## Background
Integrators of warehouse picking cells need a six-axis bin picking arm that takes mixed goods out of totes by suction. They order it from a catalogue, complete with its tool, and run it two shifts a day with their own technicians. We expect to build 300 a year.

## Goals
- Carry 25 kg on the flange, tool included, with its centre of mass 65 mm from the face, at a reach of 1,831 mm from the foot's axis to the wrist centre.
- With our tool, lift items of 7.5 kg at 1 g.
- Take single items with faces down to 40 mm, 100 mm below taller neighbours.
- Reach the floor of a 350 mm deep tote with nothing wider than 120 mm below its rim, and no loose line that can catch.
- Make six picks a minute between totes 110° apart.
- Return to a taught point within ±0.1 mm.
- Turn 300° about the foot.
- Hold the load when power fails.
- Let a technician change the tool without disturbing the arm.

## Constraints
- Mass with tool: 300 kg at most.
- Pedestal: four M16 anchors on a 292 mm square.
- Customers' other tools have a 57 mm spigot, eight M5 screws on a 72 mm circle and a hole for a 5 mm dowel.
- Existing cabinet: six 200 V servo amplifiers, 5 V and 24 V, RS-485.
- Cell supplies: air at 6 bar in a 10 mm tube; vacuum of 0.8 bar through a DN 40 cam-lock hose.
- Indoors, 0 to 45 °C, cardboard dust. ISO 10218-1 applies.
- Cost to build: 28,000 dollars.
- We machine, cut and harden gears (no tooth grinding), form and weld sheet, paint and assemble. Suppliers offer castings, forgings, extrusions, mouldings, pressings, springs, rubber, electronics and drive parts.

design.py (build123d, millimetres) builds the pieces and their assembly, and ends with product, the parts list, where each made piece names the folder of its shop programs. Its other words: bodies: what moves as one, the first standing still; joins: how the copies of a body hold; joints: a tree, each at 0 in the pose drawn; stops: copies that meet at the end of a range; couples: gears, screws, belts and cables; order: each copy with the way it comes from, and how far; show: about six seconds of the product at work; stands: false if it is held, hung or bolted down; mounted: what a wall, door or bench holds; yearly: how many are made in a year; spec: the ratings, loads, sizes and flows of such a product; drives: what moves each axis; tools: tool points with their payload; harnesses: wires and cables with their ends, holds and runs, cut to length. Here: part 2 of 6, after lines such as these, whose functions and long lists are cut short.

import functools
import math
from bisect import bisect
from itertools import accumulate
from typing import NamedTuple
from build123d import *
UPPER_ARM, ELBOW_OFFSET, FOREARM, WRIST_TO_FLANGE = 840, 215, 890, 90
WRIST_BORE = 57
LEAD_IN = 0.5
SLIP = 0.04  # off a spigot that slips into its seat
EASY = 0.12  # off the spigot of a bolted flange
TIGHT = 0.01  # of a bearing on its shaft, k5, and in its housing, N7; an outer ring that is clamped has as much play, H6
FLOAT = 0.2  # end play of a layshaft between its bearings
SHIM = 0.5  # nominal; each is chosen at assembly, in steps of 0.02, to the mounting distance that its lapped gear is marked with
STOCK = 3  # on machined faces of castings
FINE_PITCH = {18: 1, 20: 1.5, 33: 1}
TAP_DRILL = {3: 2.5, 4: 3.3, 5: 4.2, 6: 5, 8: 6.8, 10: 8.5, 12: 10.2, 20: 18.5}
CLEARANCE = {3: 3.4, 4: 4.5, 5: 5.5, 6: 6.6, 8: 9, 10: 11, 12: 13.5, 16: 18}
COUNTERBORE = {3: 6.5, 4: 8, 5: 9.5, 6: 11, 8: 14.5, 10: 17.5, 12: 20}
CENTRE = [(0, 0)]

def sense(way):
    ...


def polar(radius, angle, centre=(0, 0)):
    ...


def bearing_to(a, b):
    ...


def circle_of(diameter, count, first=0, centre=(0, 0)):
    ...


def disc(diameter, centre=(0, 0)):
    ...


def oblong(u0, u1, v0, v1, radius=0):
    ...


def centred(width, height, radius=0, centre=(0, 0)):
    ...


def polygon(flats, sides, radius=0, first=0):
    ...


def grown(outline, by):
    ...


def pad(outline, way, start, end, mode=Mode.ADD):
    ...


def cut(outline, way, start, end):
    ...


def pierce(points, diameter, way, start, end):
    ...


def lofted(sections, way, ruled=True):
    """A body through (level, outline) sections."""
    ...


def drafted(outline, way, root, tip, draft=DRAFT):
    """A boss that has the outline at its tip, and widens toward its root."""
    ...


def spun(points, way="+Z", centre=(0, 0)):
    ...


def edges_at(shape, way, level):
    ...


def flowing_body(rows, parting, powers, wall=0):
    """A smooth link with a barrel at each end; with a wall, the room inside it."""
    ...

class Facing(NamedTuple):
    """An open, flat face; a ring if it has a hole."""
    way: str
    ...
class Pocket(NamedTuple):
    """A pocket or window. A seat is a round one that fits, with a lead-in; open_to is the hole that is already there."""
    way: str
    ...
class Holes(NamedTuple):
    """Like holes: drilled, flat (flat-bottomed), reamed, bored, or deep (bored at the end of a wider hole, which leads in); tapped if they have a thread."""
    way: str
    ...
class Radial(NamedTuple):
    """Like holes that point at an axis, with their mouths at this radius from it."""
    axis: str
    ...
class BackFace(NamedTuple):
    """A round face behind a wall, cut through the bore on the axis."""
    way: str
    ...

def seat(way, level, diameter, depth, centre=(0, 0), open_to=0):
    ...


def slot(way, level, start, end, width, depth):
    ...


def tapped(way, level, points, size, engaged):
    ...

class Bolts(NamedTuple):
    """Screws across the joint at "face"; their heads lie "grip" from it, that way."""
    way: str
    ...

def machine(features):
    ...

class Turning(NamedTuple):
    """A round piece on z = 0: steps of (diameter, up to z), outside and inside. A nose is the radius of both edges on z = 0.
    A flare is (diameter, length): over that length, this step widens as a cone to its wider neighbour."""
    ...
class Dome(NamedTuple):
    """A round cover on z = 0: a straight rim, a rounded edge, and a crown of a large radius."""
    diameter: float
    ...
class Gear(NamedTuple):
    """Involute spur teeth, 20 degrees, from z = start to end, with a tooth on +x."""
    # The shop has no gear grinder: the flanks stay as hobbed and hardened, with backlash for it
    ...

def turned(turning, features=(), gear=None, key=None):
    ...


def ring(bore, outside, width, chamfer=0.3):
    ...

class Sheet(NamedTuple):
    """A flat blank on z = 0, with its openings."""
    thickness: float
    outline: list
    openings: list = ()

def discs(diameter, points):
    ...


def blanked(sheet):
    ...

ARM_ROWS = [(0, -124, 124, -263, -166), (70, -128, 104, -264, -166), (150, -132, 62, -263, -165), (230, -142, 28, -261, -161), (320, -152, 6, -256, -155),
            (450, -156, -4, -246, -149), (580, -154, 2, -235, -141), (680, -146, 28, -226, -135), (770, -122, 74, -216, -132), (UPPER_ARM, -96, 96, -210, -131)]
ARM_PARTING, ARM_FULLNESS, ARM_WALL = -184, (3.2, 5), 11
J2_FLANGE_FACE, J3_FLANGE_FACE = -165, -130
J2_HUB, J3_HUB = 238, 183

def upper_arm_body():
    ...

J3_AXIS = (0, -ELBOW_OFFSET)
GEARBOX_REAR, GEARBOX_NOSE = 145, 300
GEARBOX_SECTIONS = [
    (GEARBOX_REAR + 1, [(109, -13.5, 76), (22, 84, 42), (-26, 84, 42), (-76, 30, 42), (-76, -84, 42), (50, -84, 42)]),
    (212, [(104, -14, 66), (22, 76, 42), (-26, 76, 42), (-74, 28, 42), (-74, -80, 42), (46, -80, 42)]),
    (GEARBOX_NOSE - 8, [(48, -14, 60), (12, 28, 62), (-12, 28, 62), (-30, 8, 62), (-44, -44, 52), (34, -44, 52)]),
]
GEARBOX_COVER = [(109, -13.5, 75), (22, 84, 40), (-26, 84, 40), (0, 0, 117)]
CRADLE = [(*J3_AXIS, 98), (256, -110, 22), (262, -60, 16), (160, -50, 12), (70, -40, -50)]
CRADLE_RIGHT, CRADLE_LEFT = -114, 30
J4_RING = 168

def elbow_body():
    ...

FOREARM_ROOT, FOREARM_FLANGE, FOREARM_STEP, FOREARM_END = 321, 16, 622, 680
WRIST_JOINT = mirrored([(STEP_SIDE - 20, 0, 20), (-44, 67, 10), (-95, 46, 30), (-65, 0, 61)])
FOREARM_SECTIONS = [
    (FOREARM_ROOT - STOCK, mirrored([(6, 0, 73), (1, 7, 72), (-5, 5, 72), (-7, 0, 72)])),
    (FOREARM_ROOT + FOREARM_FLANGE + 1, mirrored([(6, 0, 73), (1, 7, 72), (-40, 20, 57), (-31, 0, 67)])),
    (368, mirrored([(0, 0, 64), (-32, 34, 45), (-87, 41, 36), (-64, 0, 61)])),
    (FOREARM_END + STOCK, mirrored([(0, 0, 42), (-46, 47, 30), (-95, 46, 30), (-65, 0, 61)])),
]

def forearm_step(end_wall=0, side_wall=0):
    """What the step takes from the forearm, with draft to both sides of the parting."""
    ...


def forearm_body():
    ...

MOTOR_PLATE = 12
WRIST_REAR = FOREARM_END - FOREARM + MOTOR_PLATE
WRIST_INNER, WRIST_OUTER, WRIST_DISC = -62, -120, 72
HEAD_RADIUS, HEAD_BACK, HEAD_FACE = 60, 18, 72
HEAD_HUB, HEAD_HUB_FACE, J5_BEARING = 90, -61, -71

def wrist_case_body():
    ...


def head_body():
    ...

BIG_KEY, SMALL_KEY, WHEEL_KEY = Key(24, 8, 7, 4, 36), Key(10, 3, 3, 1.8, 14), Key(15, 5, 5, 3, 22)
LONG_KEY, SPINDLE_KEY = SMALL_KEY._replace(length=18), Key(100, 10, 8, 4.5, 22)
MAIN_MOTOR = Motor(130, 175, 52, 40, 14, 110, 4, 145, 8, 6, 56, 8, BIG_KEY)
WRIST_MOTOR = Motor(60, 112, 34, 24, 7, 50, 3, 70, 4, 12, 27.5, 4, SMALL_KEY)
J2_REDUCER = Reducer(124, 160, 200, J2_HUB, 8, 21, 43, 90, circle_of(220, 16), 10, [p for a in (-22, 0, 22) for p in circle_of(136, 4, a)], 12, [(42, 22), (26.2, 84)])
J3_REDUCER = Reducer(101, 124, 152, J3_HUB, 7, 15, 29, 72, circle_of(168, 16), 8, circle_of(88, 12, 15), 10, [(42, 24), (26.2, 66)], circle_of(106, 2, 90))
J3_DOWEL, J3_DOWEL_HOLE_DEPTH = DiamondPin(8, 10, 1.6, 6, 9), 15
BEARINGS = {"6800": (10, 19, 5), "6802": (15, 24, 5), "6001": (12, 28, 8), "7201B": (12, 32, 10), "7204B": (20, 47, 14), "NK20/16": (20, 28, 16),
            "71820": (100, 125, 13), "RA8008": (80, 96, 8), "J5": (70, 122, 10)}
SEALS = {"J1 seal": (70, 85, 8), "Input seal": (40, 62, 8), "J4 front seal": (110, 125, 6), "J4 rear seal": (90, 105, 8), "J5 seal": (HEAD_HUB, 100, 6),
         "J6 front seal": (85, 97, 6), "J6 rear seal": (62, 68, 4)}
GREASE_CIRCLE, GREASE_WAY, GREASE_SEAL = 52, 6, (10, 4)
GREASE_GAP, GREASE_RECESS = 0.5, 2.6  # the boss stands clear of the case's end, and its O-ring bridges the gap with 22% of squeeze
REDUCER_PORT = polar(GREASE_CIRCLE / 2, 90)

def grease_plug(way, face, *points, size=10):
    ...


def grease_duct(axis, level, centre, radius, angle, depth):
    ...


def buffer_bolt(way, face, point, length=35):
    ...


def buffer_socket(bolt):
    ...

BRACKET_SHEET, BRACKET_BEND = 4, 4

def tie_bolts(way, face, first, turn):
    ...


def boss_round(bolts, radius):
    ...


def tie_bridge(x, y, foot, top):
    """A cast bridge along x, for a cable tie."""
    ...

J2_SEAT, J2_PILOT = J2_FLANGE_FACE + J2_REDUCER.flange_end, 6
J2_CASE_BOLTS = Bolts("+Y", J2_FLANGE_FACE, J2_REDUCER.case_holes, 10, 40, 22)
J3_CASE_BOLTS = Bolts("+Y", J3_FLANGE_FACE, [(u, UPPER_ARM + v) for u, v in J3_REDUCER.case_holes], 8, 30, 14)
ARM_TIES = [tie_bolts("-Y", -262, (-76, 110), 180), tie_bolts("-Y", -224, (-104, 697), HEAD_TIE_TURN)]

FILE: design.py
ARM_STOPS = [buffer_bolt("+Y", -166, polar(152, 82), 45), buffer_bolt("+Y", -128, polar(135, 264, (0, UPPER_ARM)), 45)]
SPARE_STOP = buffer_bolt("+Y", -161, polar(152, 105), 45)  # an empty socket, for a narrower range of J2
SPARE_PAD = centred(38, 38, 5, SPARE_STOP.points[0])
# Each inlet: its plug, the size and depth of the recess round that, and the end of the reducer's case, against which its O-ring seals
ARM_INLETS = [(grease_plug("-Y", -261, REDUCER_PORT), 22, 4, J2_SEAT - J2_REDUCER.length),
              (grease_plug("-Y", -198, (0, UPPER_ARM + GREASE_CIRCLE / 2)), 36, 14, J3_FLANGE_FACE + J3_REDUCER.flange_end - J3_REDUCER.length)]


def inlet_cuts(plug, recess, depth, case_end):
    bore, cord = GREASE_SEAL
    return [Pocket("+Y", case_end + STOCK, boss_round(plug, 18), STOCK + GREASE_GAP), Holes("+Y", case_end - GREASE_GAP, plug.points, bore + 2 * cord, GREASE_RECESS, "flat"),
            Pocket("-Y", plug.level(depth), boss_round(plug, recess / 2), depth), plug.tapped()._replace(depth=case_end - plug.face)]


UPPER_ARM_CUTS = [
    Facing("+Y", J2_FLANGE_FACE, disc(J2_HUB + 6), hole=190),
    Facing("+Y", J3_FLANGE_FACE, disc(J3_HUB + 6, (0, UPPER_ARM)), 6, 142),
    *(Facing("+Y", stop.face, boss_round(stop, 21)) for stop in ARM_STOPS),
    Facing("+Y", SPARE_STOP.face, grown(SPARE_PAD, 2)),
    seat("+Y", J2_FLANGE_FACE, J2_REDUCER.body + SLIP, 36, open_to=192),
    seat("+Y", J3_FLANGE_FACE, J3_REDUCER.body + SLIP, 30, (0, UPPER_ARM), 144),
    J2_CASE_BOLTS.tapped(),
    J3_CASE_BOLTS.tapped(),
    *(hole for stop in [*ARM_STOPS, SPARE_STOP] for hole in buffer_socket(stop)),
    *(Facing("-Y", tie.face, boss_round(tie, 18), 6) for tie in ARM_TIES),
    *(tie.tapped() for tie in ARM_TIES),
    *(feature for inlet in ARM_INLETS for feature in inlet_cuts(*inlet)),
]


@functools.cache
def upper_arm_room():
    with BuildPart() as room:
        add(flowing_body(ARM_ROWS, ARM_PARTING, ARM_FULLNESS, ARM_WALL))
        cut(disc(J2_HUB + 4), "Y", J2_FLANGE_FACE - 33, J2_FLANGE_FACE)
        cut(disc(J3_HUB + 4, (0, UPPER_ARM)), "Y", J3_FLANGE_FACE - 27, J3_FLANGE_FACE)
        for stop in [*ARM_STOPS, SPARE_STOP]:
            cut(boss_round(stop, 16), "Y", stop.face - 40, stop.face)
        for tie in ARM_TIES:
            cut(boss_round(tie, 10), "Y", tie.face, tie.face + 20)
        for plug, recess, _, case_end in ARM_INLETS:
            cut(boss_round(plug, recess / 2 + 7), "Y", plug.level(20), plug.level(-12))
            cut(boss_round(plug, 12), "Y", plug.face, case_end + STOCK)
        pad(disc(J2_REDUCER.body - 8), "Y", J2_FLANGE_FACE - 40, J2_FLANGE_FACE + STOCK)
        pad(disc(J3_REDUCER.body - 8, (0, UPPER_ARM)), "Y", J3_FLANGE_FACE - 34, J3_FLANGE_FACE + STOCK)
    return room.part


@functools.cache
def upper_arm_with_bosses():
    with BuildPart() as arm:
        add(upper_arm_body())
        for stop in ARM_STOPS:
            add(drafted(boss_round(stop, 18), "Y", ARM_PARTING, stop.level(STOCK), 3))
        add(drafted(SPARE_PAD, "Y", ARM_PARTING, SPARE_STOP.level(STOCK), 3))
        for tie in ARM_TIES:
            add(drafted(boss_round(tie, 12), "Y", ARM_PARTING, tie.level(STOCK), 2))
    return arm.part


def make_upper_arm():
    with BuildPart() as arm:
        add(upper_arm_with_bosses())
        add(upper_arm_room(), mode=Mode.SUBTRACT)
        machine(UPPER_ARM_CUTS)
    return arm.part


# ================================================================ elbow, J3 and J4
J3_SEAT, J3_PILOT, J3_MOTOR_FACE = J3_FLANGE_FACE + J3_REDUCER.flange_end, 5, -62
J3_MOTOR_BOLTS = MAIN_MOTOR.bolts("+Y", J3_MOTOR_FACE, J3_AXIS)
J3_CARRIER_BOLTS = Bolts("+Y", J3_SEAT, [(u, v - ELBOW_OFFSET) for u, v in J3_REDUCER.carrier_holes], 10, 40, 23, "captive")  # 24 kN each, on hardened washers: 1900 N m by friction
J3_DOWELS = [(u, v - ELBOW_OFFSET) for u, v in J3_REDUCER.dowels]
J3_GREASE_DUCT = grease_duct("Y", J3_SEAT + 13, J3_AXIS, CRADLE[0][2], 180, 76)
PINION_TEETH, WHEEL_TEETH = Gear(1, 22, 6, 16), Gear(1, 30, 0, 10)
J4_WHEEL_TEETH, J4_PINION_TEETH, J4_RING_TEETH = Gear(1, 120, 3, 13), Gear(1.25, 15, 34, 59, 0.3), Gear(1.25, 161, 10, 21, -0.3)


def centres(a, b):
    return a.module * (a.teeth + b.teeth) / 2


J4_LAYSHAFT_AT = polar(centres(J4_PINION_TEETH, J4_RING_TEETH), -7)
J4_MOTOR = polar(centres(PINION_TEETH, J4_WHEEL_TEETH), 112, J4_LAYSHAFT_AT)
COVER, GEARBOX_FLOOR = 12, 202
COVER_BACK = GEARBOX_REAR - COVER
J4_REAR_BEARING, J4_FRONT_BEARING, J4_RING_LEVEL, J4_NUT = 212, 279, 177, 14
J4_SHOULDER = 120  # the bore behind the rear bearing, in which the ring gear's hub turns
J4_CORE = J4_SHOULDER - 2 * STOCK
J4_LAYSHAFT_BOSS, J4_LAYSHAFT_SEAT = 46, 16
SPINDLE_REAR, SPINDLE_FRONT, SPINDLE_BORE, FOREARM_PILOT = 130, 313, 84, 120
COVER_SCREWS = Bolts("-X", GEARBOX_REAR, [*(polar(111, a) for a in (140, 180, 220, 255, 290)), (-30, 113), (36, 112), *(polar(68.5, a, J4_LAYSHAFT_AT) for a in (-55, 0, 50))], 5, 16, 6)
COVER_DOWELS = [(0, 114), polar(111, 272)]
COVER_SLOT, COVER_SLOT_PLAY = 5.06, 0.5  # the upper dowel places the cover; the lower one only clocks it, in a slot that points at the other
SEAL_RING_SCREWS = Bolts("+Z", 8, circle_of(150, 8, 22.5), 5, 14, 4)
ELBOW_TIE = tie_bolts("-Z", -136, (236, -16), 0)
SIDE_COVER_SCREWS = Bolts("+Y", 154, [(194, -16), (194, -48)], 5, 12, 3)
J4_GREASE_OUTLET = grease_plug("-Y", -114.5, (172, 35))
WEB_HOLE = disc(24, (111, -168))
CRADLE_BAY, CRADLE_WEB, GEARBOX_WALL = [(*J3_AXIS, 90), (246, -108, 20), (240, -80, 14)], -88, 11
GEARBOX_RIBS = {-7: 24, 100: 12, 228: 22}  # thickness by angle; the thick ones lead metal from the nose to the side cover's boss and to the cradle's web
ELBOW_CUTS = [
    Facing("-X", GEARBOX_REAR, grown(GEARBOX_COVER, 1.5), hole=204),
    Pocket("-X", GEARBOX_FLOOR - STOCK, disc(J4_SHOULDER), J4_REAR_BEARING - GEARBOX_FLOOR + STOCK + 1, J4_CORE),
    Holes("-X", GEARBOX_FLOOR, [J4_LAYSHAFT_AT], 28 - TIGHT, J4_LAYSHAFT_SEAT, "bored"),
    Holes("-X", GEARBOX_FLOOR + J4_LAYSHAFT_SEAT, [J4_LAYSHAFT_AT], 22, 2, "flat"),
    COVER_SCREWS.tapped(),
    Holes("-X", GEARBOX_REAR, COVER_DOWELS, 5, 10, "reamed"),
    Facing("+X", GEARBOX_NOSE, disc(J4_RING + 6), hole=J4_CORE - 2),
    seat("+X", GEARBOX_NOSE, 125 + TIGHT, GEARBOX_NOSE - J4_REAR_BEARING, open_to=J4_CORE),
    tapped("+X", GEARBOX_NOSE, SEAL_RING_SCREWS.points, 5, 10),
    Facing("-Y", J3_SEAT - J3_PILOT, disc(206, J3_AXIS), 16, 110),
    seat("-Y", J3_SEAT - J3_PILOT, J3_REDUCER.carrier + SLIP, J3_PILOT, J3_AXIS, 46),
    Pocket("-Y", CRADLE_RIGHT, WEB_HOLE, CRADLE_WEB - CRADLE_RIGHT + 0.5),
    Holes("-Y", J4_GREASE_OUTLET.level(4), J4_GREASE_OUTLET.points, COUNTERBORE[8], 4, "flat"),
    J4_GREASE_OUTLET.tapped(),
    Facing("+Y", J3_MOTOR_FACE, disc(172, J3_AXIS), hole=100),
    MAIN_MOTOR.seat("+Y", J3_MOTOR_FACE, J3_AXIS, 46),
    seat("+Y", J3_MOTOR_FACE - MAIN_MOTOR.pilot_depth, *SEALS["Input seal"][1:], J3_AXIS, 46),
    Holes("+Y", J3_CARRIER_BOLTS.level(J3_CARRIER_BOLTS.grip + 12), J3_CARRIER_BOLTS.points, 21, 12, "flat"),
    J3_CARRIER_BOLTS.clear(),
    Holes("-Y", J3_SEAT, J3_DOWELS, J3_DOWEL.shank - TIGHT, J3_DOWEL.sunk + 1, "reamed"),
    Pocket("-Y", J3_SEAT, disc(GREASE_CIRCLE + GREASE_WAY + 4, J3_AXIS), 3, 46),
    J3_MOTOR_BOLTS.tapped(),
    Holes("+Y", 180, SIDE_COVER_SCREWS.points, COUNTERBORE[10], 180 - SIDE_COVER_SCREWS.face, "flat"),
    SIDE_COVER_SCREWS.tapped(),
    Pocket("+X", 290, oblong(-41, 9, -190, ELBOW_TIE.face, 11), 68),
]


def j4_gear_room():
    """A shell round the tube of the J4 bearings, which three ribs tie to the wall. One of them carries the layshaft's boss, whose seat is cored."""
    with BuildPart() as room:
        add(lofted([(x, grown(outline, -GEARBOX_WALL)) for x, outline in GEARBOX_SECTIONS], "X"))
        pad(disc(400), "X", GEARBOX_REAR + 19, GEARBOX_NOSE - 32, Mode.INTERSECT)
        cut(disc(148), "X", GEARBOX_FLOOR, GEARBOX_NOSE)
        cut(disc(J4_LAYSHAFT_BOSS, J4_LAYSHAFT_AT), "X", GEARBOX_FLOOR, GEARBOX_FLOOR + 26)
        for angle, thickness in GEARBOX_RIBS.items():
            cut([(*polar(r, angle), thickness / 2) for r in (60, 190)], "X", GEARBOX_FLOOR + 4, GEARBOX_NOSE)
        cut(boss_round(SIDE_COVER_SCREWS, 15), "Y", SIDE_COVER_SCREWS.face - 18, 180)
        pad([(*J4_LAYSHAFT_AT, 63.5), (0, 0, 104.5)], "X", GEARBOX_REAR - STOCK, GEARBOX_REAR + 21)
        pad(disc(J4_CORE), "X", GEARBOX_FLOOR - 1, GEARBOX_NOSE + STOCK)
        pad(disc(BEARINGS["6001"][1] - 2 * STOCK, J4_LAYSHAFT_AT), "X", GEARBOX_FLOOR - 1, GEARBOX_FLOOR + J4_LAYSHAFT_SEAT - STOCK)
    return room.part


@functools.cache
def elbow_rooms():
    """The bay of the J3 motor with its window, and the J4 gear room."""
    with BuildPart() as rooms:
        pad(CRADLE_BAY, "Y", CRADLE_WEB, CRADLE_LEFT + 5)
        fillet(edges_at(rooms.part, "Y", CRADLE_WEB), 6)
        pad(oblong(-52, GEARBOX_REAR - STOCK, -150, -40), "Y", CRADLE_WEB, CRADLE_LEFT + 5)
        cut(disc(184, J3_AXIS), "Y", CRADLE_WEB, J3_MOTOR_FACE + STOCK)
        pad(oblong(-56, 2, -262, -172, 10), "X", 80, 225)
        add(lofted(GEARBOX_SECTIONS, "X"), mode=Mode.SUBTRACT)
        cut(GEARBOX_COVER, "X", GEARBOX_REAR - STOCK, GEARBOX_REAR + 2)
        cut(oblong(214, 290, -48, 16, 10), "Z", -180, ELBOW_TIE.face + 18)
        add(spun([(0, 59), (51, 59), (50, 63), (23, 63), (23, 104), (58, 104), (59, 120), (0, 120)], "-Y", J3_AXIS))
        pad(disc(258), "X", -110, GEARBOX_REAR - STOCK)
        pad(oblong(CRADLE_RIGHT - 10, CRADLE_WEB, -76, -40), "X", 60, GEARBOX_REAR - STOCK)  # the web ends in a blunt edge
        add(j4_gear_room())
    return rooms.part


def make_elbow_housing():
    with BuildPart() as housing:
        add(elbow_body())
        add(elbow_rooms(), mode=Mode.SUBTRACT)
        machine([*ELBOW_CUTS, ELBOW_TIE.tapped(), J3_GREASE_DUCT])
    return housing.part


J4_MOTOR_TURN = 56
J4_MOTOR_BOLTS = WRIST_MOTOR.bolts("-X", COVER_BACK, J4_MOTOR, J4_MOTOR_TURN)
PACK_FLOOR = -79
PACK_BOLTS = Bolts("-X", COVER_BACK, [(y, PACK_FLOOR + 22) for y in (-28, 28, 90, 140)], 6, 14, BRACKET_SHEET, "ISO4017")
CHEEK_BOLTS = PACK_BOLTS._replace(points=[(149, -20), (149, 8), (-71, -32), (-71, -10)])
J4_GREASE_PLUG = grease_plug("-X", COVER_BACK, polar(70, 115))
GEARBOX_COVER_CUTS = [
    Holes("+X", GEARBOX_REAR, [J4_LAYSHAFT_AT], 24 - TIGHT, 5 + FLOAT, "bored"),
    Holes("+X", GEARBOX_REAR - 5, [J4_LAYSHAFT_AT], 20, 2, "flat"),
    Holes("-X", COVER_BACK, COVER_DOWELS[:1], 5.02, COVER + 1, "reamed"),
    slot("-X", COVER_BACK, *circle_of(2 * COVER_SLOT_PLAY, 2, bearing_to(*COVER_DOWELS), COVER_DOWELS[1]), COVER_SLOT, COVER + 0.5),
    seat("-X", COVER_BACK, *SEALS["J4 rear seal"][1:]),
    Pocket("-X", COVER_BACK + 8, disc(94), COVER - 7.5),
    WRIST_MOTOR.seat("-X", COVER_BACK, J4_MOTOR),
    Holes("-X", COVER_BACK + 3, [J4_MOTOR], 26, COVER - 2.5, "flat"),
    *COVER_SCREWS.sunk(COVER),
    J4_MOTOR_BOLTS.tapped(COVER),
    PACK_BOLTS.tapped(COVER),
    CHEEK_BOLTS.tapped(COVER),
    J4_GREASE_PLUG.tapped(COVER),
]


def make_gearbox_cover():
    with BuildPart() as cover:
        pad(GEARBOX_COVER, "X", COVER_BACK, GEARBOX_REAR)
        machine(GEARBOX_COVER_CUTS)
    return cover.part


def from_rear(*steps):
    return [(d, x - SPINDLE_REAR) for d, x in steps]


class BushSeat(NamedTuple):
    """The seat of an acetal bush. Acetal shrinks away from metal in the cold, so a barb on the bush snaps into a groove at the seat's foot"""
    diameter: float
    depth: float
    barb: float
    catch: float = 7  # from the collar to the barb
    play: float = 0.2

    def steps(self):
        """From the seat's mouth."""
        return [(self.diameter, self.catch - self.play), (self.diameter + 2 * self.barb + self.play, self.depth)]

    def bush(self, collar, height, spigot, bore, nose):
        steps = [(collar, 0), (self.diameter + 0.1, self.catch), (self.diameter + 2 * self.barb, self.catch + 0.5), (self.diameter, spigot)]
        return Turning([(d, height + z) for d, z in steps], [(bore, height + spigot)], 0.3, nose, flare=(self.diameter, 1.5))


SPINDLE_SEAT = BushSeat(86, 10, 0.4)
SPINDLE = Turning(from_rear((90, 162), (100 - SLIP / 2, 174), (97, 178), (100 - SLIP / 2, J4_REAR_BEARING), (100 + TIGHT, J4_REAR_BEARING + 13), (99.5, J4_FRONT_BEARING - 4),
                            (100 + TIGHT, J4_FRONT_BEARING + 13), (110, SPINDLE_FRONT)), [*SPINDLE_SEAT.steps(), *from_rear((SPINDLE_BORE, SPINDLE_FRONT))])
SPINDLE_THREAD = (100, 2, 162 - SPINDLE_REAR, 174 - SPINDLE_REAR)  # M100 x 2 for the lock nut, which clamps ring gear, gear spacer, inner rings and inner spacer
SPINDLE_KEY_AT = 179 - SPINDLE_REAR
SPINDLE_BOLTS = Bolts("+Z", 2, circle_of(97, 12, 15), 6, 20, 8)
SPINDLE_CUTS = [tapped("+Z", SPINDLE.length, SPINDLE_BOLTS.points, 6, 12), SPINDLE_KEY.seat(SPINDLE_KEY_AT)]
SPINDLE_BUSH = SPINDLE_SEAT.bush(91, 5, 9.5, SPINDLE_BORE - 0.4, 1.7)  # the wrist motors' cables slide over it

FOREARM_BOLTS = Bolts("+X", FOREARM_ROOT, [polar(71, side * a) for a in (13, 40, 74, 135, 165) for side in (-1, 1)], 6, 25, FOREARM_FLANGE)
J4_FLANGE_BACK = SPINDLE_FRONT - SPINDLE_BOLTS.face
J4_FLANGE_FACE = FOREARM_ROOT - J4_FLANGE_BACK
J4_FLANGE = Turning([(157, J4_FLANGE_FACE), (FOREARM_PILOT - EASY, 16.8)], [(110 + SLIP, SPINDLE_BOLTS.face), (SPINDLE_BORE, J4_FLANGE_FACE), (110, 16.8)])
J4_FLANGE_CUTS = [SPINDLE_BOLTS.clear(), tapped("+Z", J4_FLANGE_FACE, FOREARM_BOLTS.points, 6, J4_FLANGE_FACE)]
# The ring gear is a scissor gear. Its rear half, the split gear, turns on the hub under four shoulder screws, and four springs of 90 N in the hub push on its pins.
# With their 24 N m each half bears on one flank of the pinion, and gives way to the run-out of the hardened teeth
SPLIT_HUB, SPLIT_WEB, SPLIT_PLAY, SPLIT_FLOAT, SPLIT_CIRCLE = 160, 5, 0.06, 0.15, 140
GEAR_SPACER = ring(100.1, 109, 5, 0.3)  # between ring gear and rear bearing, beyond the end of the key
RING_GEAR_LENGTH = J4_REAR_BEARING - J4_RING_LEVEL - GEAR_SPACER.length
J4_RING_GEAR = Turning([(SPLIT_HUB - SPLIT_PLAY, J4_RING_TEETH.start), (J4_RING_TEETH.tip, J4_RING_TEETH.end), (116, RING_GEAR_LENGTH)], [(100, RING_GEAR_LENGTH)])
SPLIT_TEETH = J4_RING_TEETH._replace(start=SPLIT_WEB, end=14.7)
SPLIT_GEAR = Turning([(176, SPLIT_TEETH.start), (SPLIT_TEETH.tip, SPLIT_TEETH.end)], [(124, SPLIT_WEB), (SPLIT_HUB, SPLIT_TEETH.end)])
SPLIT_TURN = math.degrees(2 * SPLIT_TEETH.backlash / (SPLIT_TEETH.module * SPLIT_TEETH.teeth / 2))
SPLIT_SCREWS, SPLIT_SHOULDER = Bolts("-Z", 0, circle_of(SPLIT_CIRCLE, 4), 5, 7, 0, "DIN923"), 7
SPRING, SPRING_WIRE, SPRING_COILS, SPRING_FREE, SPRING_FITTED = 8, 1.25, 8.5, 29.5, 20
SPRING_RADIUS, SPRING_ANGLES, SPRING_POCKET, SPRING_SEAT = 68, range(45, 360, 90), SPRING + 0.5, 6.5
SPLIT_PIN, SPLIT_PIN_LENGTH = 6, 12
SETTING_HOLE = polar(SPLIT_CIRCLE / 2, 74)  # a 4 mm pin through both halves holds their teeth in line until the pinion is in


def on_spring(angle, along, out=0):
    """A place on a spring's line, from the end that bears on the pin."""
    return polar(along, angle + 90, polar(SPRING_RADIUS + out, angle))


def spring_pocket(angle):
    """Long enough for the free spring and the pin; a cross slot gives the spring a flat seat."""
    ends = (SPRING_POCKET / 2 - SPRING_FITTED, SPRING_FREE - SPRING_FITTED + SPLIT_PIN / 2)
    return [slot("-Z", 0, *(on_spring(angle, along) for along in ends), SPRING_POCKET, SPRING_POCKET),
            slot("-Z", 0, *(on_spring(angle, SPRING_SEAT / 2 - SPRING_FITTED, side * SPRING / 2) for side in (-1, 1)), SPRING_SEAT, SPRING_POCKET)]


SPLIT_PINS = [on_spring(angle - SPLIT_TURN, SPLIT_PIN / 2) for angle in SPRING_ANGLES]
J4_RING_GEAR_CUTS = [*(pocket for angle in SPRING_ANGLES for pocket in spring_pocket(angle)), SPLIT_SCREWS.tapped(), Holes("-Z", 0, [SETTING_HOLE], 4, 7, "reamed")]
SPLIT_GEAR_CUTS = [Holes("-Z", 0, SPLIT_SCREWS.points, SPLIT_SHOULDER + 1, SPLIT_WEB + 0.5), Holes("-Z", 0, SPLIT_PINS, SPLIT_PIN, SPLIT_WEB + 1, "reamed"),
                   Holes("-Z", 0, [SETTING_HOLE], 4, SPLIT_WEB + 1, "reamed")]
# Both spacers are of steel, and are ground to length together, so that the matched bearings have their own preload, cold or warm
J4_SPACER = ring(118, 124.9, J4_FRONT_BEARING - J4_REAR_BEARING - 13, LEAD_IN)
J4_INNER_SPACER = ring(100.1, 108, J4_SPACER.length, LEAD_IN)
# The seal ring bears on the outer rings, not on the housing: its flange stands off by J4_NIP, and an O-ring seals its spigot
J4_NIP, CAP_CORD, CAP_GROOVE = 0.5, 1.5, 1.15
SEAL_RING = Turning([(125 - EASY, 3), (125 - 2 * CAP_GROOVE, 5), (125 - EASY, SEAL_RING_SCREWS.face + J4_NIP), (J4_RING, 18)], [(117, 12), (SEALS["J4 front seal"][1], 18)])
SEAL_RING_CUTS = SEAL_RING_SCREWS.sunk(10)
J4_WHEEL = Turning([(28, 3), (J4_WHEEL_TEETH.tip, 13), (28, 26)], [(WHEEL_KEY.shaft, 26)], 0.3)
# The ring gear covers the layshaft's front bearing, which is therefore in the housing first. The journal, g5, slides into it by hand, and retaining compound keeps the ring from creeping
J4_LAYSHAFT = Turning([(WHEEL_KEY.shaft + TIGHT, J4_PINION_TEETH.start), (J4_PINION_TEETH.tip, J4_PINION_TEETH.end), (15, 70), (12 - TIGHT, 78)], chamfer=0.3)
J4_LAYSHAFT_REAR, J4_LAYSHAFT_KEY_AT = GEARBOX_REAR - 5, 10
J4_LAYSHAFT_CUTS = [WHEEL_KEY.seat(J4_LAYSHAFT_KEY_AT)]
PINION = Turning([(18, PINION_TEETH.start), (PINION_TEETH.tip, PINION_TEETH.end)], [(SMALL_KEY.shaft, PINION_TEETH.end)], 0.3)
WHEEL = Turning([(WHEEL_TEETH.tip, WHEEL_TEETH.end), (18, 19)], [(LONG_KEY.shaft, 19)], 0.3)


def make_j4_spindle():
    return turned(SPINDLE, SPINDLE_CUTS)


def make_spindle_bush():
    return turned(SPINDLE_BUSH)


def make_j4_flange():
    return turned(J4_FLANGE, J4_FLANGE_CUTS)


def make_j4_ring_gear():
    return turned(J4_RING_GEAR, J4_RING_GEAR_CUTS, J4_RING_TEETH, SPINDLE_KEY)


def make_j4_split_gear():
    return turned(SPLIT_GEAR, SPLIT_GEAR_CUTS, SPLIT_TEETH)


def make_split_gear_spring():
    return turned(ring(SPRING - 2 * SPRING_WIRE, SPRING, SPRING_FITTED, 0))


def make_gear_spacer():
    return turned(GEAR_SPACER)


def make_j4_inner_spacer():
    return turned(J4_INNER_SPACER)


def make_j4_spacer():
    return turned(J4_SPACER)


def make_j4_seal_ring():
    return turned(SEAL_RING, SEAL_RING_CUTS)


def make_j4_wheel():
    return turned(J4_WHEEL, gear=J4_WHEEL_TEETH, key=WHEEL_KEY)


def make_j4_layshaft():
    return turned(J4_LAYSHAFT, J4_LAYSHAFT_CUTS, J4_PINION_TEETH)


def make_wrist_pinion():
    return turned(PINION, gear=PINION_TEETH, key=SMALL_KEY)


def make_wrist_wheel():
    return turned(WHEEL, gear=WHEEL_TEETH, key=LONG_KEY)


SIDE_COVER_SECTIONS = [
    (88, [(153, -248, 6), (208, -224, 6), (284, -112, 6), (276, 12, 6), (153, 30, 6)]),
    (166, [(158, -243, 6), (202, -218, 6), (264, -108, 6), (254, 4, 6), (158, 24, 6)]),
    (200, [(160, -170, 6), (182, -156, 6), (214, -92, 6), (208, -8, 6), (160, 4, 6)]),
]
SIDE_COVER_WALL, SIDE_SOCKET, SIDE_CAP, SIDE_CAP_FACE, SIDE_PORT = 3, (176, -112), (178, -206), 194, 22
SIDE_COVER_RIM, SIDE_COVER_KNEE, SIDE_COVER_TOP = (y for y, _ in SIDE_COVER_SECTIONS)


@functools.cache
def side_cover_skin():
    with BuildPart() as skin:
        add(lofted(SIDE_COVER_SECTIONS, "Y"))
        add(drafted(disc(38, SIDE_CAP), "Y", SIDE_COVER_KNEE - 2, SIDE_CAP_FACE, 3))
        for point in SIDE_COVER_SCREWS.points:
            add(drafted(disc(COUNTERBORE[5], point), "Y", SIDE_COVER_TOP, SIDE_COVER_SCREWS.level(SIDE_COVER_WALL)), mode=Mode.SUBTRACT)
    return skin.part


def make_side_cover():
    wall = SIDE_COVER_WALL
    with BuildPart() as room:
        add(lofted([(y - under, grown(outline, -wall)) for (y, outline), under in zip(SIDE_COVER_SECTIONS, (0, 1.5, wall))], "Y"))
        add(drafted(disc(32, SIDE_CAP), "Y", SIDE_COVER_KNEE - 4, SIDE_CAP_FACE - wall, 3))
        add(lofted([(x, grown(outline, 1.5)) for x, outline in GEARBOX_SECTIONS], "X"))
        for point in SIDE_COVER_SCREWS.points:
            add(drafted(disc(14, point), "Y", SIDE_COVER_TOP, SIDE_COVER_SCREWS.face), mode=Mode.SUBTRACT)
    with BuildPart() as cover:
        add(side_cover_skin())
        add(room.part, mode=Mode.SUBTRACT)
        cut([(60, -226, 10), (150, -220, 10), (150, -72, 10), (60, -66, 10)], "X", 140, 157)
        cut([(60, -151, 12), (116, -147, 12), (116, -109, 12), (60, -105, 12)], "X", 236, 300)
        pierce([SIDE_SOCKET, SIDE_CAP], SIDE_PORT, "Y", SIDE_COVER_KNEE, SIDE_COVER_TOP)
        machine([SIDE_COVER_SCREWS.clear()])
    return cover.part


# ================================================================ forearm
WRIST_BOLTS = Bolts("+X", WRIST_REAR - MOTOR_PLATE, [(y, side * z) for y, z in ((-90, 69.5), (-48, 69.5)) for side in (-1, 1)], 6, 35, MOTOR_PLATE + 11)
WRIST_DOWELS = [(-69, 69.5), (-69, -69.5)]
HATCH_AT, HATCH_LENGTH, HATCH_WIDTH, HATCH_FACE, HATCH_SHEET = (512, -66), 180, 68, -74, 2  # in the underside, for the plugs of the wrist motors
HATCH_HOLES = [(x, y) for x in (-80, 0, 80) for y in (-28, 28)]
HATCH = Sheet(HATCH_SHEET, centred(HATCH_LENGTH, HATCH_WIDTH, 10), discs(CLEARANCE[4], HATCH_HOLES))
HATCH_SCREWS = Bolts("-Z", HATCH_FACE, [(HATCH_AT[0] + x, HATCH_AT[1] + y) for x, y in HATCH_HOLES], 4, 8, HATCH_SHEET, "ISO7380")
HATCH_OPENING, HATCH_RIM = centred(148, 44, 12, HATCH_AT), 8
FLANK_SLOT, FLANK_SLOT_FLOOR = [(490, -38, 6.5), (630, -44, 6.5)], -119  # along the lower edge
FOREARM_WALL, PIPE = 7, 60
SCALLOPS, SCALLOP_FLOOR, SCALLOP_BOSS = [(430, 62), (530, 62)], -107, 16  # tapped seats for a user's equipment
FOREARM_BRIDGE = (402, -12, -75, -43)
COLLAR_BACK, COLLAR_FRONT = FOREARM_ROOT + 7, FOREARM_ROOT + 14
MOTOR_WINDOW, MOTOR_WINDOW_DEPTH = oblong(-116.5, -38.5, -63.5, 63.5, 12), 37  # milled with the dowels' holes, for the gear block and the J5 motor
STEP_WALL = 14  # carries the front end of the guide pipe
ROOT_ROOM = disc(124, (-26, 0))  # holds the heads of the four inner bolts; the six others lie in niches outside


def bolt_niche(y, z):
    way, out, side = ("+Y", y, z) if y > abs(z) else ("+Z" if z > 0 else "-Z", z, y)
    return Pocket(way, out + sense(way) * 17, oblong(FOREARM_ROOT + FOREARM_FLANGE, FOREARM_ROOT + 52, side - 9.2, side + 9.2, 4.2), 22.5)


FOREARM_CUTS = [
    Facing("-X", FOREARM_ROOT, disc(180), hole=104),
    seat("-X", FOREARM_ROOT, FOREARM_PILOT, COLLAR_FRONT - FOREARM_ROOT, open_to=108),
    FOREARM_BOLTS.clear_from_joint(),
    BackFace("-X", FOREARM_ROOT + FOREARM_FLANGE, grown(ROOT_ROOM, 0.5)),
    Facing("+X", FOREARM_END, grown(WRIST_JOINT, 5)),
    Pocket("+X", FOREARM_STEP + 2 * STOCK, disc(63), 2 * STOCK, PIPE - 2 * STOCK),
    Pocket("+X", FOREARM_STEP, disc(PIPE + 0.2), STEP_WALL + 1, PIPE - 2 * STOCK),
    Pocket("+X", FOREARM_END, MOTOR_WINDOW, MOTOR_WINDOW_DEPTH),
    tapped("+X", FOREARM_END, WRIST_BOLTS.points, 6, 12),
    Holes("+X", FOREARM_END, WRIST_DOWELS, 5.02, 10, "reamed"),
    Facing("-Z", HATCH_FACE, centred(HATCH_LENGTH + 2, HATCH_WIDTH + 2, 11, HATCH_AT), 7),
    HATCH_SCREWS.tapped(HATCH_RIM + 1),
    Pocket("-Y", FLANK_SLOT_FLOOR - 8, FLANK_SLOT, 8),
    Holes("-Y", SCALLOP_FLOOR - 17, SCALLOPS, COUNTERBORE[8], 17, "flat"),
    tapped("-Y", SCALLOP_FLOOR, SCALLOPS, 6, 8),
    tapped("-Y", -126, [(FOREARM_END - 14, 0)], 4, 4),
    *(bolt_niche(y, z) for y, z in FOREARM_BOLTS.points if y > 0),
]


@functools.cache
def forearm_room():
    *_, shoulder, end = (grown(outline, -FOREARM_WALL - 1) for _, outline in FOREARM_SECTIONS)
    with BuildPart() as room:
        add(lofted([(352, grown(FOREARM_SECTIONS[0][1], -28)), (380, shoulder), (FOREARM_END - 22, end)], "X"))
        pad(disc(108), "X", FOREARM_ROOT - STOCK, 354)
        pad(ROOT_ROOM, "X", FOREARM_ROOT + FOREARM_FLANGE + STOCK, 382)
        add(forearm_step(STEP_WALL + STOCK, 5), mode=Mode.SUBTRACT)
        cut(centred(HATCH_LENGTH + 8, HATCH_WIDTH + 8, 14, HATCH_AT), "Z", HATCH_FACE - 6, HATCH_FACE + HATCH_RIM)
        cut(grown(FLANK_SLOT, 6), "Y", -128, FLANK_SLOT_FLOOR + 4)
        pad(grown(MOTOR_WINDOW, -STOCK), "X", FOREARM_END - 30, FOREARM_END + STOCK)
        pad(disc(PIPE - 2 * STOCK), "X", FOREARM_STEP - 30, FOREARM_STEP + 2 * STOCK)
        pad(HATCH_OPENING, "Z", HATCH_FACE - 10, HATCH_FACE + 14)
        add(tie_bridge(*FOREARM_BRIDGE), mode=Mode.SUBTRACT)
        pierce(SCALLOPS, 24, "Y", -128, SCALLOP_FLOOR + SCALLOP_BOSS)
    return room.part


def make_forearm():
    with BuildPart() as forearm:
        add(forearm_body())
        add(forearm_room(), mode=Mode.SUBTRACT)
        machine(FOREARM_CUTS)
    return forearm.part


def make_forearm_cover():
    return blanked(HATCH)


PIPE_REAR = 118
PIPE_LENGTH = FOREARM_STEP - PIPE_REAR
PIPE_SEAT = BushSeat(57.6, 11, 0.3)
# The tool's lines slide over acetal wherever they meet an edge: a bush sits in each end of the pipe, and in the tool flange's rear
BUSH_BORE, BUSH_COLLAR, BUSH_SPIGOT, BUSH_NOSE = 55, 62, 10, 1.6
PIPE_BUSH = PIPE_SEAT.bush(BUSH_COLLAR, 4, BUSH_SPIGOT, BUSH_BORE, BUSH_NOSE)
WRIST_BUSH_COLLAR, BUSH_LANES = 13, (30, 150)  # each bundle of pilot tubes is tied between two holes in the collar of the front bush
WRIST_BUSH = PIPE_SEAT.bush(BUSH_COLLAR, WRIST_BUSH_COLLAR, BUSH_SPIGOT, BUSH_BORE, BUSH_NOSE)
BUSH_TIES = Radial("Z", 7, (0, 0), 31.5, [side - lane for lane in BUSH_LANES for side in (-15, 15)], Holes("+Z", 0, CENTRE, 5, 6))
PIPE_MOUTH, PIPE_GROOVE = PIPE_SEAT.steps()
GUIDE_PIPE = Turning([(PIPE, PIPE_LENGTH)], [PIPE_MOUTH, PIPE_GROOVE, (WRIST_BORE, PIPE_LENGTH - PIPE_SEAT.depth), (PIPE_GROOVE[0], PIPE_LENGTH - PIPE_MOUTH[1]), (PIPE_SEAT.diameter, PIPE_LENGTH)], 0)
# The collar carries the pipe at the forearm's root; the wrist motors' cables lie in its notch
COLLAR = ring(PIPE + 0.2, FOREARM_PILOT + 0.08, COLLAR_FRONT - COLLAR_BACK, 1)
COLLAR_CUTS = [Pocket("+Z", COLLAR.length, oblong(-20, 20, -46, -12, 8), COLLAR.length + 0.5)]


def make_pipe_bush():
    return turned(PIPE_BUSH)


def make_wrist_bush():
    return turned(WRIST_BUSH, [BUSH_TIES])


def make_pipe_collar():
    return turned(COLLAR, COLLAR_CUTS)


def make_guide_pipe():
    return turned(GUIDE_PIPE)


# ================================================================ wrist, J5 and J6
WRIST_CENTRES = centres(PINION_TEETH, WHEEL_TEETH)
PINION_PLANE = -103
J5_PINION_AT, J6_PINION_AT, J6_MOTOR = (PINION_PLANE, 31), (PINION_PLANE, -16), (-70, -31)
J5_MOTOR = polar(WRIST_CENTRES, 0, J5_PINION_AT)
J6_LAYSHAFT_AT = polar(WRIST_CENTRES, bearing_to(J6_MOTOR, J6_PINION_AT) + math.degrees(math.acos(math.dist(J6_MOTOR, J6_PINION_AT) / 2 / WRIST_CENTRES)), J6_MOTOR)
PLATE_BACK, GEAR_BLOCK = WRIST_REAR - MOTOR_PLATE, 35
BLOCK_BACK = PLATE_BACK - GEAR_BLOCK
SPUR_OUT = WRIST_MOTOR.collar + PINION_TEETH.start
SPUR_LEVEL, GEAR_ROOM_FLOOR = PLATE_BACK + SPUR_OUT, WRIST_REAR + 24
# Each hypoid pinion runs in a needle bearing close behind its teeth; a matched pair at its tail takes the thrust. The pair slides into its bore, onto the shim
# that sets the mesh, and the threaded keeper clamps it: with the keeper out, the pinion is drawn by hand
KEEPER = ring(24, 33, 7, LEAD_IN)
KEEPER_THREAD = (33, FINE_PITCH[33], 0, KEEPER.length)
KEEPER_CUTS = [slot("-Z", 0, (-17, 0), (17, 0), 4, 2)]
PINION_SHANK, NEEDLE_FRONT, PINION_WAY = 24, -65, 28.5
PINION_SHIM = Sheet(2 * SHIM, disc(31.7), [disc(PINION_SHANK + 1)])  # the pinion passes through it
PINION_REAR_BEARING = GEAR_ROOM_FLOOR + KEEPER.length
PINION_FRONT_BEARING = PINION_REAR_BEARING + BEARINGS["7201B"][2]
PINION_SHOULDER = PINION_FRONT_BEARING + BEARINGS["7201B"][2]
PINION_FLOOR, NEEDLE_REAR = PINION_SHOULDER + PINION_SHIM.thickness, NEEDLE_FRONT - BEARINGS["NK20/16"][2]
J5_HYPOID_HEAD, J6_HYPOID_HEAD = (-52, -35, 19), (-41, -28, 15)  # x of heel and toe, and the diameter at the heel
J5_MOTOR_BOLTS = WRIST_MOTOR.bolts("-X", PLATE_BACK, J5_MOTOR)
J6_MOTOR_BOLTS = WRIST_MOTOR.bolts("-X", BLOCK_BACK, J6_MOTOR)
BLOCK_SCREWS = Bolts("+X", PLATE_BACK, [J6_MOTOR_BOLTS.points[k] for k in (0, 1, 3)], 4, 16, 7)
BLOCK_DOWELS = [(-46, -31), (-70, -7)]
PLATE_SCREWS = Bolts("-X", WRIST_REAR, [(-40.5, 12), (-40.5, 50)], 4, 14, 7)
GEAR_ROOM_OUTLINE = [(*J6_LAYSHAFT_AT, 14), (-66, -36, 14), (-66, 32, 14), (*J5_PINION_AT, 17), (*J6_PINION_AT, 17)]
GEAR_BLOCK_OUTLINE = [(-46, -55, 6), (-46, -7, 6), (-96, -7, 6), (*J6_LAYSHAFT_AT, 20), (-95, -56, 5)]
# Grease goes in at the motor plate's rim, through the gear block and back through the plate into the spur room, and out at the top of the wrist case
SPUR_GREASE_PLUG = grease_plug("-Z", -76, (PLATE_BACK + MOTOR_PLATE / 2, -79.5), size=6)
SPUR_GREASE_OUTLET = grease_plug("+Z", 66, (WRIST_REAR + 28, -69))
BLOCK_INLET, BLOCK_OUTLET = (SPUR_GREASE_PLUG.points[0][1], -46), (-66, -22)
SPUR_GREASE_DUCT = SPUR_GREASE_PLUG._replace(face=SPUR_GREASE_PLUG.level(1)).tapped(7)._replace(depth=BLOCK_INLET[1] - SPUR_GREASE_PLUG.face + 3)
MOTOR_PLATE_CUTS = [
    Holes("+X", WRIST_REAR, [J6_LAYSHAFT_AT], 15, MOTOR_PLATE + 0.5, "flat"),
    Holes("+X", WRIST_REAR, [BLOCK_OUTLET], TAP_DRILL[6], MOTOR_PLATE + 0.5),
    Holes("-X", PLATE_BACK, [BLOCK_INLET], TAP_DRILL[5], MOTOR_PLATE / 2),
    *BLOCK_SCREWS.sunk(MOTOR_PLATE),
    Holes("+X", WRIST_REAR, WRIST_BOLTS.points, CLEARANCE[6], MOTOR_PLATE + 0.5),
    WRIST_MOTOR.seat("-X", PLATE_BACK, J5_MOTOR),
    Holes("-X", PLATE_BACK + 3, [J5_MOTOR], 26, MOTOR_PLATE - 2.5, "flat"),
    Holes("-X", PLATE_BACK, [J6_LAYSHAFT_AT], 19 - TIGHT, 9, "bored"),
    Holes("-X", PLATE_BACK, WRIST_DOWELS + BLOCK_DOWELS, 5.02, MOTOR_PLATE + 1, "reamed"),
    *PLATE_SCREWS.sunk(MOTOR_PLATE),
    J5_MOTOR_BOLTS.tapped(MOTOR_PLATE),
]
GEAR_BLOCK_CUTS = [
    Pocket("+X", PLATE_BACK, [(*J6_LAYSHAFT_AT, 17), (*J6_MOTOR, 14)], 19),
    Holes("+X", PLATE_BACK - 19, [J6_LAYSHAFT_AT], 19 - TIGHT, 6 + FLOAT, "bored"),
    Holes("+X", PLATE_BACK - 25, [J6_LAYSHAFT_AT], 15, 1.5, "flat"),
    Holes("+X", PLATE_BACK, BLOCK_DOWELS, 5, 10, "reamed"),
    BLOCK_SCREWS.tapped(),
    WRIST_MOTOR.seat("-X", BLOCK_BACK, J6_MOTOR),
    Holes("-X", BLOCK_BACK + 3, [J6_MOTOR], 26, 14, "flat"),
    J6_MOTOR_BOLTS.tapped(),
]
J6_LAYSHAFT_REAR = BLOCK_BACK + 10
J6_LAYSHAFT = Turning([(10 + TIGHT, 27), (13, 29), (10 + TIGHT, 52.5)], chamfer=0.3)
J6_WHEEL_KEY_AT, J6_PINION_KEY_AT = 8.3, 37.5
J6_LAYSHAFT_CUTS = [tapped("+Z", J6_LAYSHAFT.length, [(0, 0)], 4, 7), LONG_KEY.seat(J6_WHEEL_KEY_AT), SMALL_KEY.seat(J6_PINION_KEY_AT)]
LAYSHAFT_SPACER = ring(10.1, 13, 3, 0.2)
LAYSHAFT_SLEEVE = ring(WHEEL_KEY.shaft + 0.1, 17.8, 3, 0.2)


def make_motor_plate():
    with BuildPart() as plate:
        pad(WRIST_JOINT, "X", PLATE_BACK, WRIST_REAR)
        machine([*MOTOR_PLATE_CUTS, SPUR_GREASE_DUCT])
    return plate.part


def make_gear_block():
    with BuildPart() as block:
        pad(GEAR_BLOCK_OUTLINE, "X", BLOCK_BACK, PLATE_BACK)
        machine(GEAR_BLOCK_CUTS)
    return block.part


def make_j6_layshaft():
    return turned(J6_LAYSHAFT, J6_LAYSHAFT_CUTS)


def make_layshaft_spacer():
    return turned(LAYSHAFT_SPACER)


def make_layshaft_sleeve():
    return turned(LAYSHAFT_SLEEVE)


def make_pinion_shim():
    return blanked(PINION_SHIM)


def make_bearing_keeper():
    return turned(KEEPER, KEEPER_CUTS)


J5_SHIM_FACE = J5_BEARING - BEARINGS["J5"][2]
J5_RING_FACE, J5_RING_WEB, J5_SEAL_SEAT = J5_SHIM_FACE - SHIM, 3.5, 7.5
J5_HUB_END = -56
J5_BEARING_SCREWS = Bolts("+Y", J5_BEARING, circle_of(112, 10), 4, 14, 4.5)
J5_HUB_BOLTS = Bolts("-Y", HEAD_HUB_FACE, circle_of(80, 8, 22.5), 5, 35, HEAD_HUB_FACE - J5_RING_FACE + J5_RING_WEB)
WRIST_COVER = Dome(2 * WRIST_DISC - 1, 5, 6, 200)
WRIST_COVER_SCREWS = Bolts("-Y", WRIST_OUTER, circle_of(131, 6, 0), 4, 12, 5)
WRIST_COVER_CUTS = [Pocket("-Z", 0, disc(116), 7), *WRIST_COVER_SCREWS._replace(way="+Z", face=0).sunk(14)]
WRIST_GREASE_PLUGS = [grease_plug(way, sense(way) * WRIST_DISC, (0, PINION_PLANE)) for way in ("-Z", "+Z")]
WRIST_CASE_CUTS = [
    Facing("-X", WRIST_REAR, grown(WRIST_JOINT, 2), 6),
    Pocket("-X", WRIST_REAR, GEAR_ROOM_OUTLINE, GEAR_ROOM_FLOOR - WRIST_REAR),
    Holes("-X", GEAR_ROOM_FLOOR, [J5_PINION_AT, J6_PINION_AT], BEARINGS["7201B"][1] + TIGHT, PINION_FLOOR - GEAR_ROOM_FLOOR, "deep", KEEPER_THREAD[0], KEEPER.length + 2),
    Holes("-X", PINION_FLOOR, [J5_PINION_AT, J6_PINION_AT], PINION_WAY, NEEDLE_REAR - PINION_FLOOR, "flat"),
    Holes("-X", NEEDLE_REAR, [J5_PINION_AT, J6_PINION_AT], BEARINGS["NK20/16"][1] - 2 * TIGHT, NEEDLE_FRONT - NEEDLE_REAR, "deep"),
    Holes("-X", NEEDLE_FRONT, [J5_PINION_AT, J6_PINION_AT], 22, 23, "flat"),
    Holes("-X", WRIST_REAR, WRIST_BOLTS.points, CLEARANCE[6], 12),
    Holes("-X", WRIST_REAR, WRIST_DOWELS, 5, 8, "reamed"),
    PLATE_SCREWS.tapped(),
    *(Pocket("+Z" if z > 0 else "-Z", math.copysign(abs(z) + 19, z), oblong(WRIST_REAR + 11, WRIST_REAR + 64, y - 8, y + 8, 3.2), 24.2)
      for y, z in WRIST_BOLTS.points),
    *(plug.tapped(14) for plug in WRIST_GREASE_PLUGS),
    Holes("+Z", SPUR_GREASE_OUTLET.level(8), SPUR_GREASE_OUTLET.points, COUNTERBORE[8], 8, "flat"),
    SPUR_GREASE_OUTLET.tapped()._replace(depth=22),
    Facing("-Y", WRIST_OUTER, disc(2 * WRIST_DISC + 4), 9, 90),
    seat("-Y", WRIST_OUTER, BEARINGS["J5"][1], J5_BEARING - WRIST_OUTER, open_to=93),
    seat("-Y", J5_BEARING, SEALS["J5 seal"][1], J5_SEAL_SEAT, open_to=93),
    WRIST_COVER_SCREWS.tapped(),
    Facing("+Y", WRIST_INNER, disc(2 * WRIST_DISC + 60), 6, 90),
    *J5_BEARING_SCREWS.sunk(WRIST_INNER - J5_BEARING),
]


@functools.cache
def wrist_case_room():
    with BuildPart() as room:
        add(spun([(0, -WRIST_INNER - 6), (46.5, -WRIST_INNER - 6), (46.5, 3 - J5_BEARING), (58, 3 - J5_BEARING), (58, 6 - WRIST_OUTER), (0, 6 - WRIST_OUTER)], "-Y"))
        add(lofted([(WRIST_REAR - STOCK, oblong(-79, -46, -54, 54, 14)), (-108, oblong(-79, -68, -40, 40, 5))], "X"))
        pad(grown(GEAR_ROOM_OUTLINE, -STOCK), "X", WRIST_REAR - STOCK, GEAR_ROOM_FLOOR - STOCK)
        for centre in (J5_PINION_AT, J6_PINION_AT):
            pad(disc(19, centre), "X", WRIST_REAR, -36)
    return room.part


def make_wrist_case():
    with BuildPart() as case:
        add(wrist_case_body())
        add(wrist_case_room(), mode=Mode.SUBTRACT)
        machine(WRIST_CASE_CUTS)
    return case.part


def make_wrist_cover():
    radius, dome = WRIST_COVER.diameter / 2, WRIST_COVER
    with BuildPart() as cover:
        with BuildSketch(Plane.XZ):
            with BuildLine():
                Polyline((0, dome.height), (0, 0), (radius, 0), (radius, dome.rim))
                RadiusArc((radius, dome.rim), dome.knee, -dome.edge)
                RadiusArc(dome.knee, (0, dome.height), -dome.crown)
            make_face()
        revolve(axis=Axis.Z)
        machine(WRIST_COVER_CUTS)
    return cover.part


# The hub lies between head and J5 bearing; its hardened and ground collar is the track of the J5 seal. In it the bevel pinion's shaft runs in two bearings, back to back.
# The web between their seats is ground on both sides, and the spacer is ground to that web, so that the matched pair has its own preload
CROSS_BORE, CROSS_OUTSIDE, CROSS_WIDTH = BEARINGS["7204B"]
CROSS_SPACER, CROSS_SHIM = ring(CROSS_BORE + 0.1, 26, 4, 0.2), ring(CROSS_BORE + 0.1, 28, SHIM, 0)
J5_HUB_LENGTH = 2 * CROSS_WIDTH + CROSS_SPACER.length
SEAL_TRACK = (J5_HUB_END - HEAD_HUB_FACE, J5_HUB_END - J5_BEARING)
J5_HUB = Turning([(70 - SLIP / 2, SEAL_TRACK[0]), (HEAD_HUB, SEAL_TRACK[1]), (70 - SLIP / 2, J5_HUB_LENGTH)],
                 [(CROSS_OUTSIDE - TIGHT, CROSS_WIDTH), (40, J5_HUB_LENGTH - CROSS_WIDTH), (CROSS_OUTSIDE - TIGHT, J5_HUB_LENGTH)], 1)
J5_HUB_CUTS = [Holes("+Z", SEAL_TRACK[1], J5_HUB_BOLTS.points, CLEARANCE[5], HEAD_HUB_FACE - J5_BEARING + 0.5)]
J5_SHIM = Sheet(SHIM, disc(92), [disc(70.3), *discs(CLEARANCE[5], J5_HUB_BOLTS.points)])
J6_RING_FACE, J6_RING_HUB = J5_HUB_END - J5_HUB_LENGTH - SHIM, 11


def make_j5_hub():
    return turned(J5_HUB, J5_HUB_CUTS)


def make_cross_spacer():
    return turned(CROSS_SPACER)


def make_j5_ring_shim():
    return blanked(J5_SHIM)


J6_BEARING, BEVEL_RING_BACK = 50, 25
HEAD_BORE = 64  # the flange's tail turns in it
HEAD_CORE = HEAD_BORE - 2 * STOCK
J6_NIP = 0.3  # the cap bears on the outer ring, and its flange stands off the head by so much
J6_CAP = Turning([(96 - EASY, 8), (96 - 2 * CAP_GROOVE, 10), (96 - EASY, 14 + J6_NIP), (2 * HEAD_RADIUS, 26)], [(90, 20), (97, 26)])
CAP_SEALS = {"J4 ring seal": 122, "J6 cap seal": 93}  # bores of the O-rings on the two spigots
HEAD_GREASE_DUCT = grease_duct("X", 42, (0, 0), HEAD_RADIUS, 0, 17)
J6_CAP_SCREWS = Bolts("+Z", 14, circle_of(109, 8, 22.5), 4, 16, 7.5)
J6_CAP_CUTS = J6_CAP_SCREWS.sunk(12)
HEAD_CUTS = [
    Facing("+X", HEAD_FACE, disc(2 * HEAD_RADIUS + 8), 5, 60),
    seat("+X", HEAD_FACE, BEARINGS["RA8008"][1] - TIGHT, HEAD_FACE - J6_BEARING, open_to=HEAD_BORE),
    Pocket("+X", J6_BEARING, disc(91), J6_BEARING - BEVEL_RING_BACK + 1, HEAD_CORE),
    seat("+X", BEVEL_RING_BACK - 1, *SEALS["J6 rear seal"][1:], open_to=HEAD_CORE),
    Pocket("+X", BEVEL_RING_BACK - 5, disc(HEAD_BORE), 8, HEAD_CORE),
    tapped("+X", HEAD_FACE, J6_CAP_SCREWS.points, 4, 8.5),
    Facing("-Y", HEAD_HUB_FACE, disc(HEAD_HUB + 8), 5),
    seat("-Y", HEAD_HUB_FACE, 70, SEAL_TRACK[0] + 0.5),
    Pocket("-Y", J5_HUB_END + 0.5, disc(63), 20.5),
    J5_HUB_BOLTS.tapped(),
]


@functools.cache
def head_with_bosses():
    with BuildPart() as head:
        add(head_body())
        add(spun([(0, 36), (42, 38, 6), (42, 57, 6), (0, 59)], "-Y", (24, 0)))
    return head.part


@functools.cache
def head_room():
    return spun([(0, HEAD_BACK - 4), (HEAD_CORE / 2, HEAD_BACK - 4), (HEAD_CORE / 2, BEVEL_RING_BACK + 2), (42, BEVEL_RING_BACK + 2), (42, HEAD_FACE + 5), (0, HEAD_FACE + 5)], "+X")


def make_wrist_head():
    with BuildPart() as head:
        add(head_with_bosses())
        add(head_room(), mode=Mode.SUBTRACT)
        machine([*HEAD_CUTS, HEAD_GREASE_DUCT])
    return head.part

def make_j6_cap():
    return turned(J6_CAP, J6_CAP_CUTS)


FLANGE_BACK, FLANGE_CIRCLE = 19, 72
FLANGE = Turning([(62 - SLIP / 2, J6_BEARING + 0.2 - FLANGE_BACK), (80 + TIGHT, J6_BEARING + 8 - FLANGE_BACK), (85, WRIST_TO_FLANGE - FLANGE_BACK)],
                 [*PIPE_SEAT.steps(), (WRIST_BORE, WRIST_TO_FLANGE - FLANGE_BACK)])
FLANGE_HOLES, FLANGE_DOWEL = circle_of(FLANGE_CIRCLE, 8), polar(FLANGE_CIRCLE / 2, 67.5)
BEVEL_SCREWS = Bolts("+Z", J6_BEARING - FLANGE_BACK, [polar(35.5, side * a) for a in (22.5, 112.5, 157.5) for side in (-1, 1)], 4, 35, 26)
FLANGE_CUTS = [*BEVEL_SCREWS.sunk(WRIST_TO_FLANGE - J6_BEARING), tapped("+Z", FLANGE.length, FLANGE_HOLES, 5, 8), Holes("+Z", FLANGE.length, [FLANGE_DOWEL], 5, 9, "reamed")]
BEVEL_SHIM = Sheet(SHIM, disc(85), [disc(62.3), *discs(CLEARANCE[4], BEVEL_SCREWS.points)])


def make_bevel_ring_shim():
    return blanked(BEVEL_SHIM)


def make_tool_flange():
    return turned(FLANGE, FLANGE_CUTS)


# ================================================================ suction tool: z runs from the flange to the cups
# Each cup's tube is the hollow rod of an air cylinder, and slides over a fixed stem that brings it the vacuum
TOOL_FLATS, TOOL_CORNER, CUP_PITCH, STROKE = 90, 2, 32, 110
TOOL_OUTLINE, NOSE_OUTLINE = polygon(TOOL_FLATS, 6, TOOL_CORNER), polygon(85, 6, 12)
CUPS = [(0, 0), *circle_of(2 * CUP_PITCH, 6)]
TUBE, TUBE_BORE, STEM, STEM_BORE, CYLINDER, PISTON_LENGTH = 20, 17, 12, 10, 25, 12
INNER_DUCTS, OUTER_DUCTS, DUCT = circle_of(41, 6, 30), [polar(37, 90), polar(37, 270)], 4
CROSS_PORTS = [polar(22, 60), polar(22, 240)]
TIE_RODS = [polar(38, a) for a in (30, 150, 210, 330)]
VACUUM_PORT, VACUUM_WAY, VACUUM_WAY_DEPTH = 18, 11, 7  # a star of ways in the middle plate leads from the port to the stems
GASKET, GASKET_GAP = 2, 1.6  # the tie rods clamp the layers on steel bushes, which also dowel them and leave this gap for the rubber, 50 Shore A
LAYERS = {"adapter": 10, "port plate": 21, "port gasket": GASKET_GAP, "seat plate": 3, "seat": GASKET_GAP, "middle plate": 16, "middle gasket": GASKET_GAP,
          "lower barrel": STROKE + PISTON_LENGTH + 1, "nose gasket": GASKET_GAP, "nose plate": 42, "seal plate": 2}
LEVELS = dict(zip([*LAYERS, "end"], accumulate(LAYERS.values(), initial=0)))
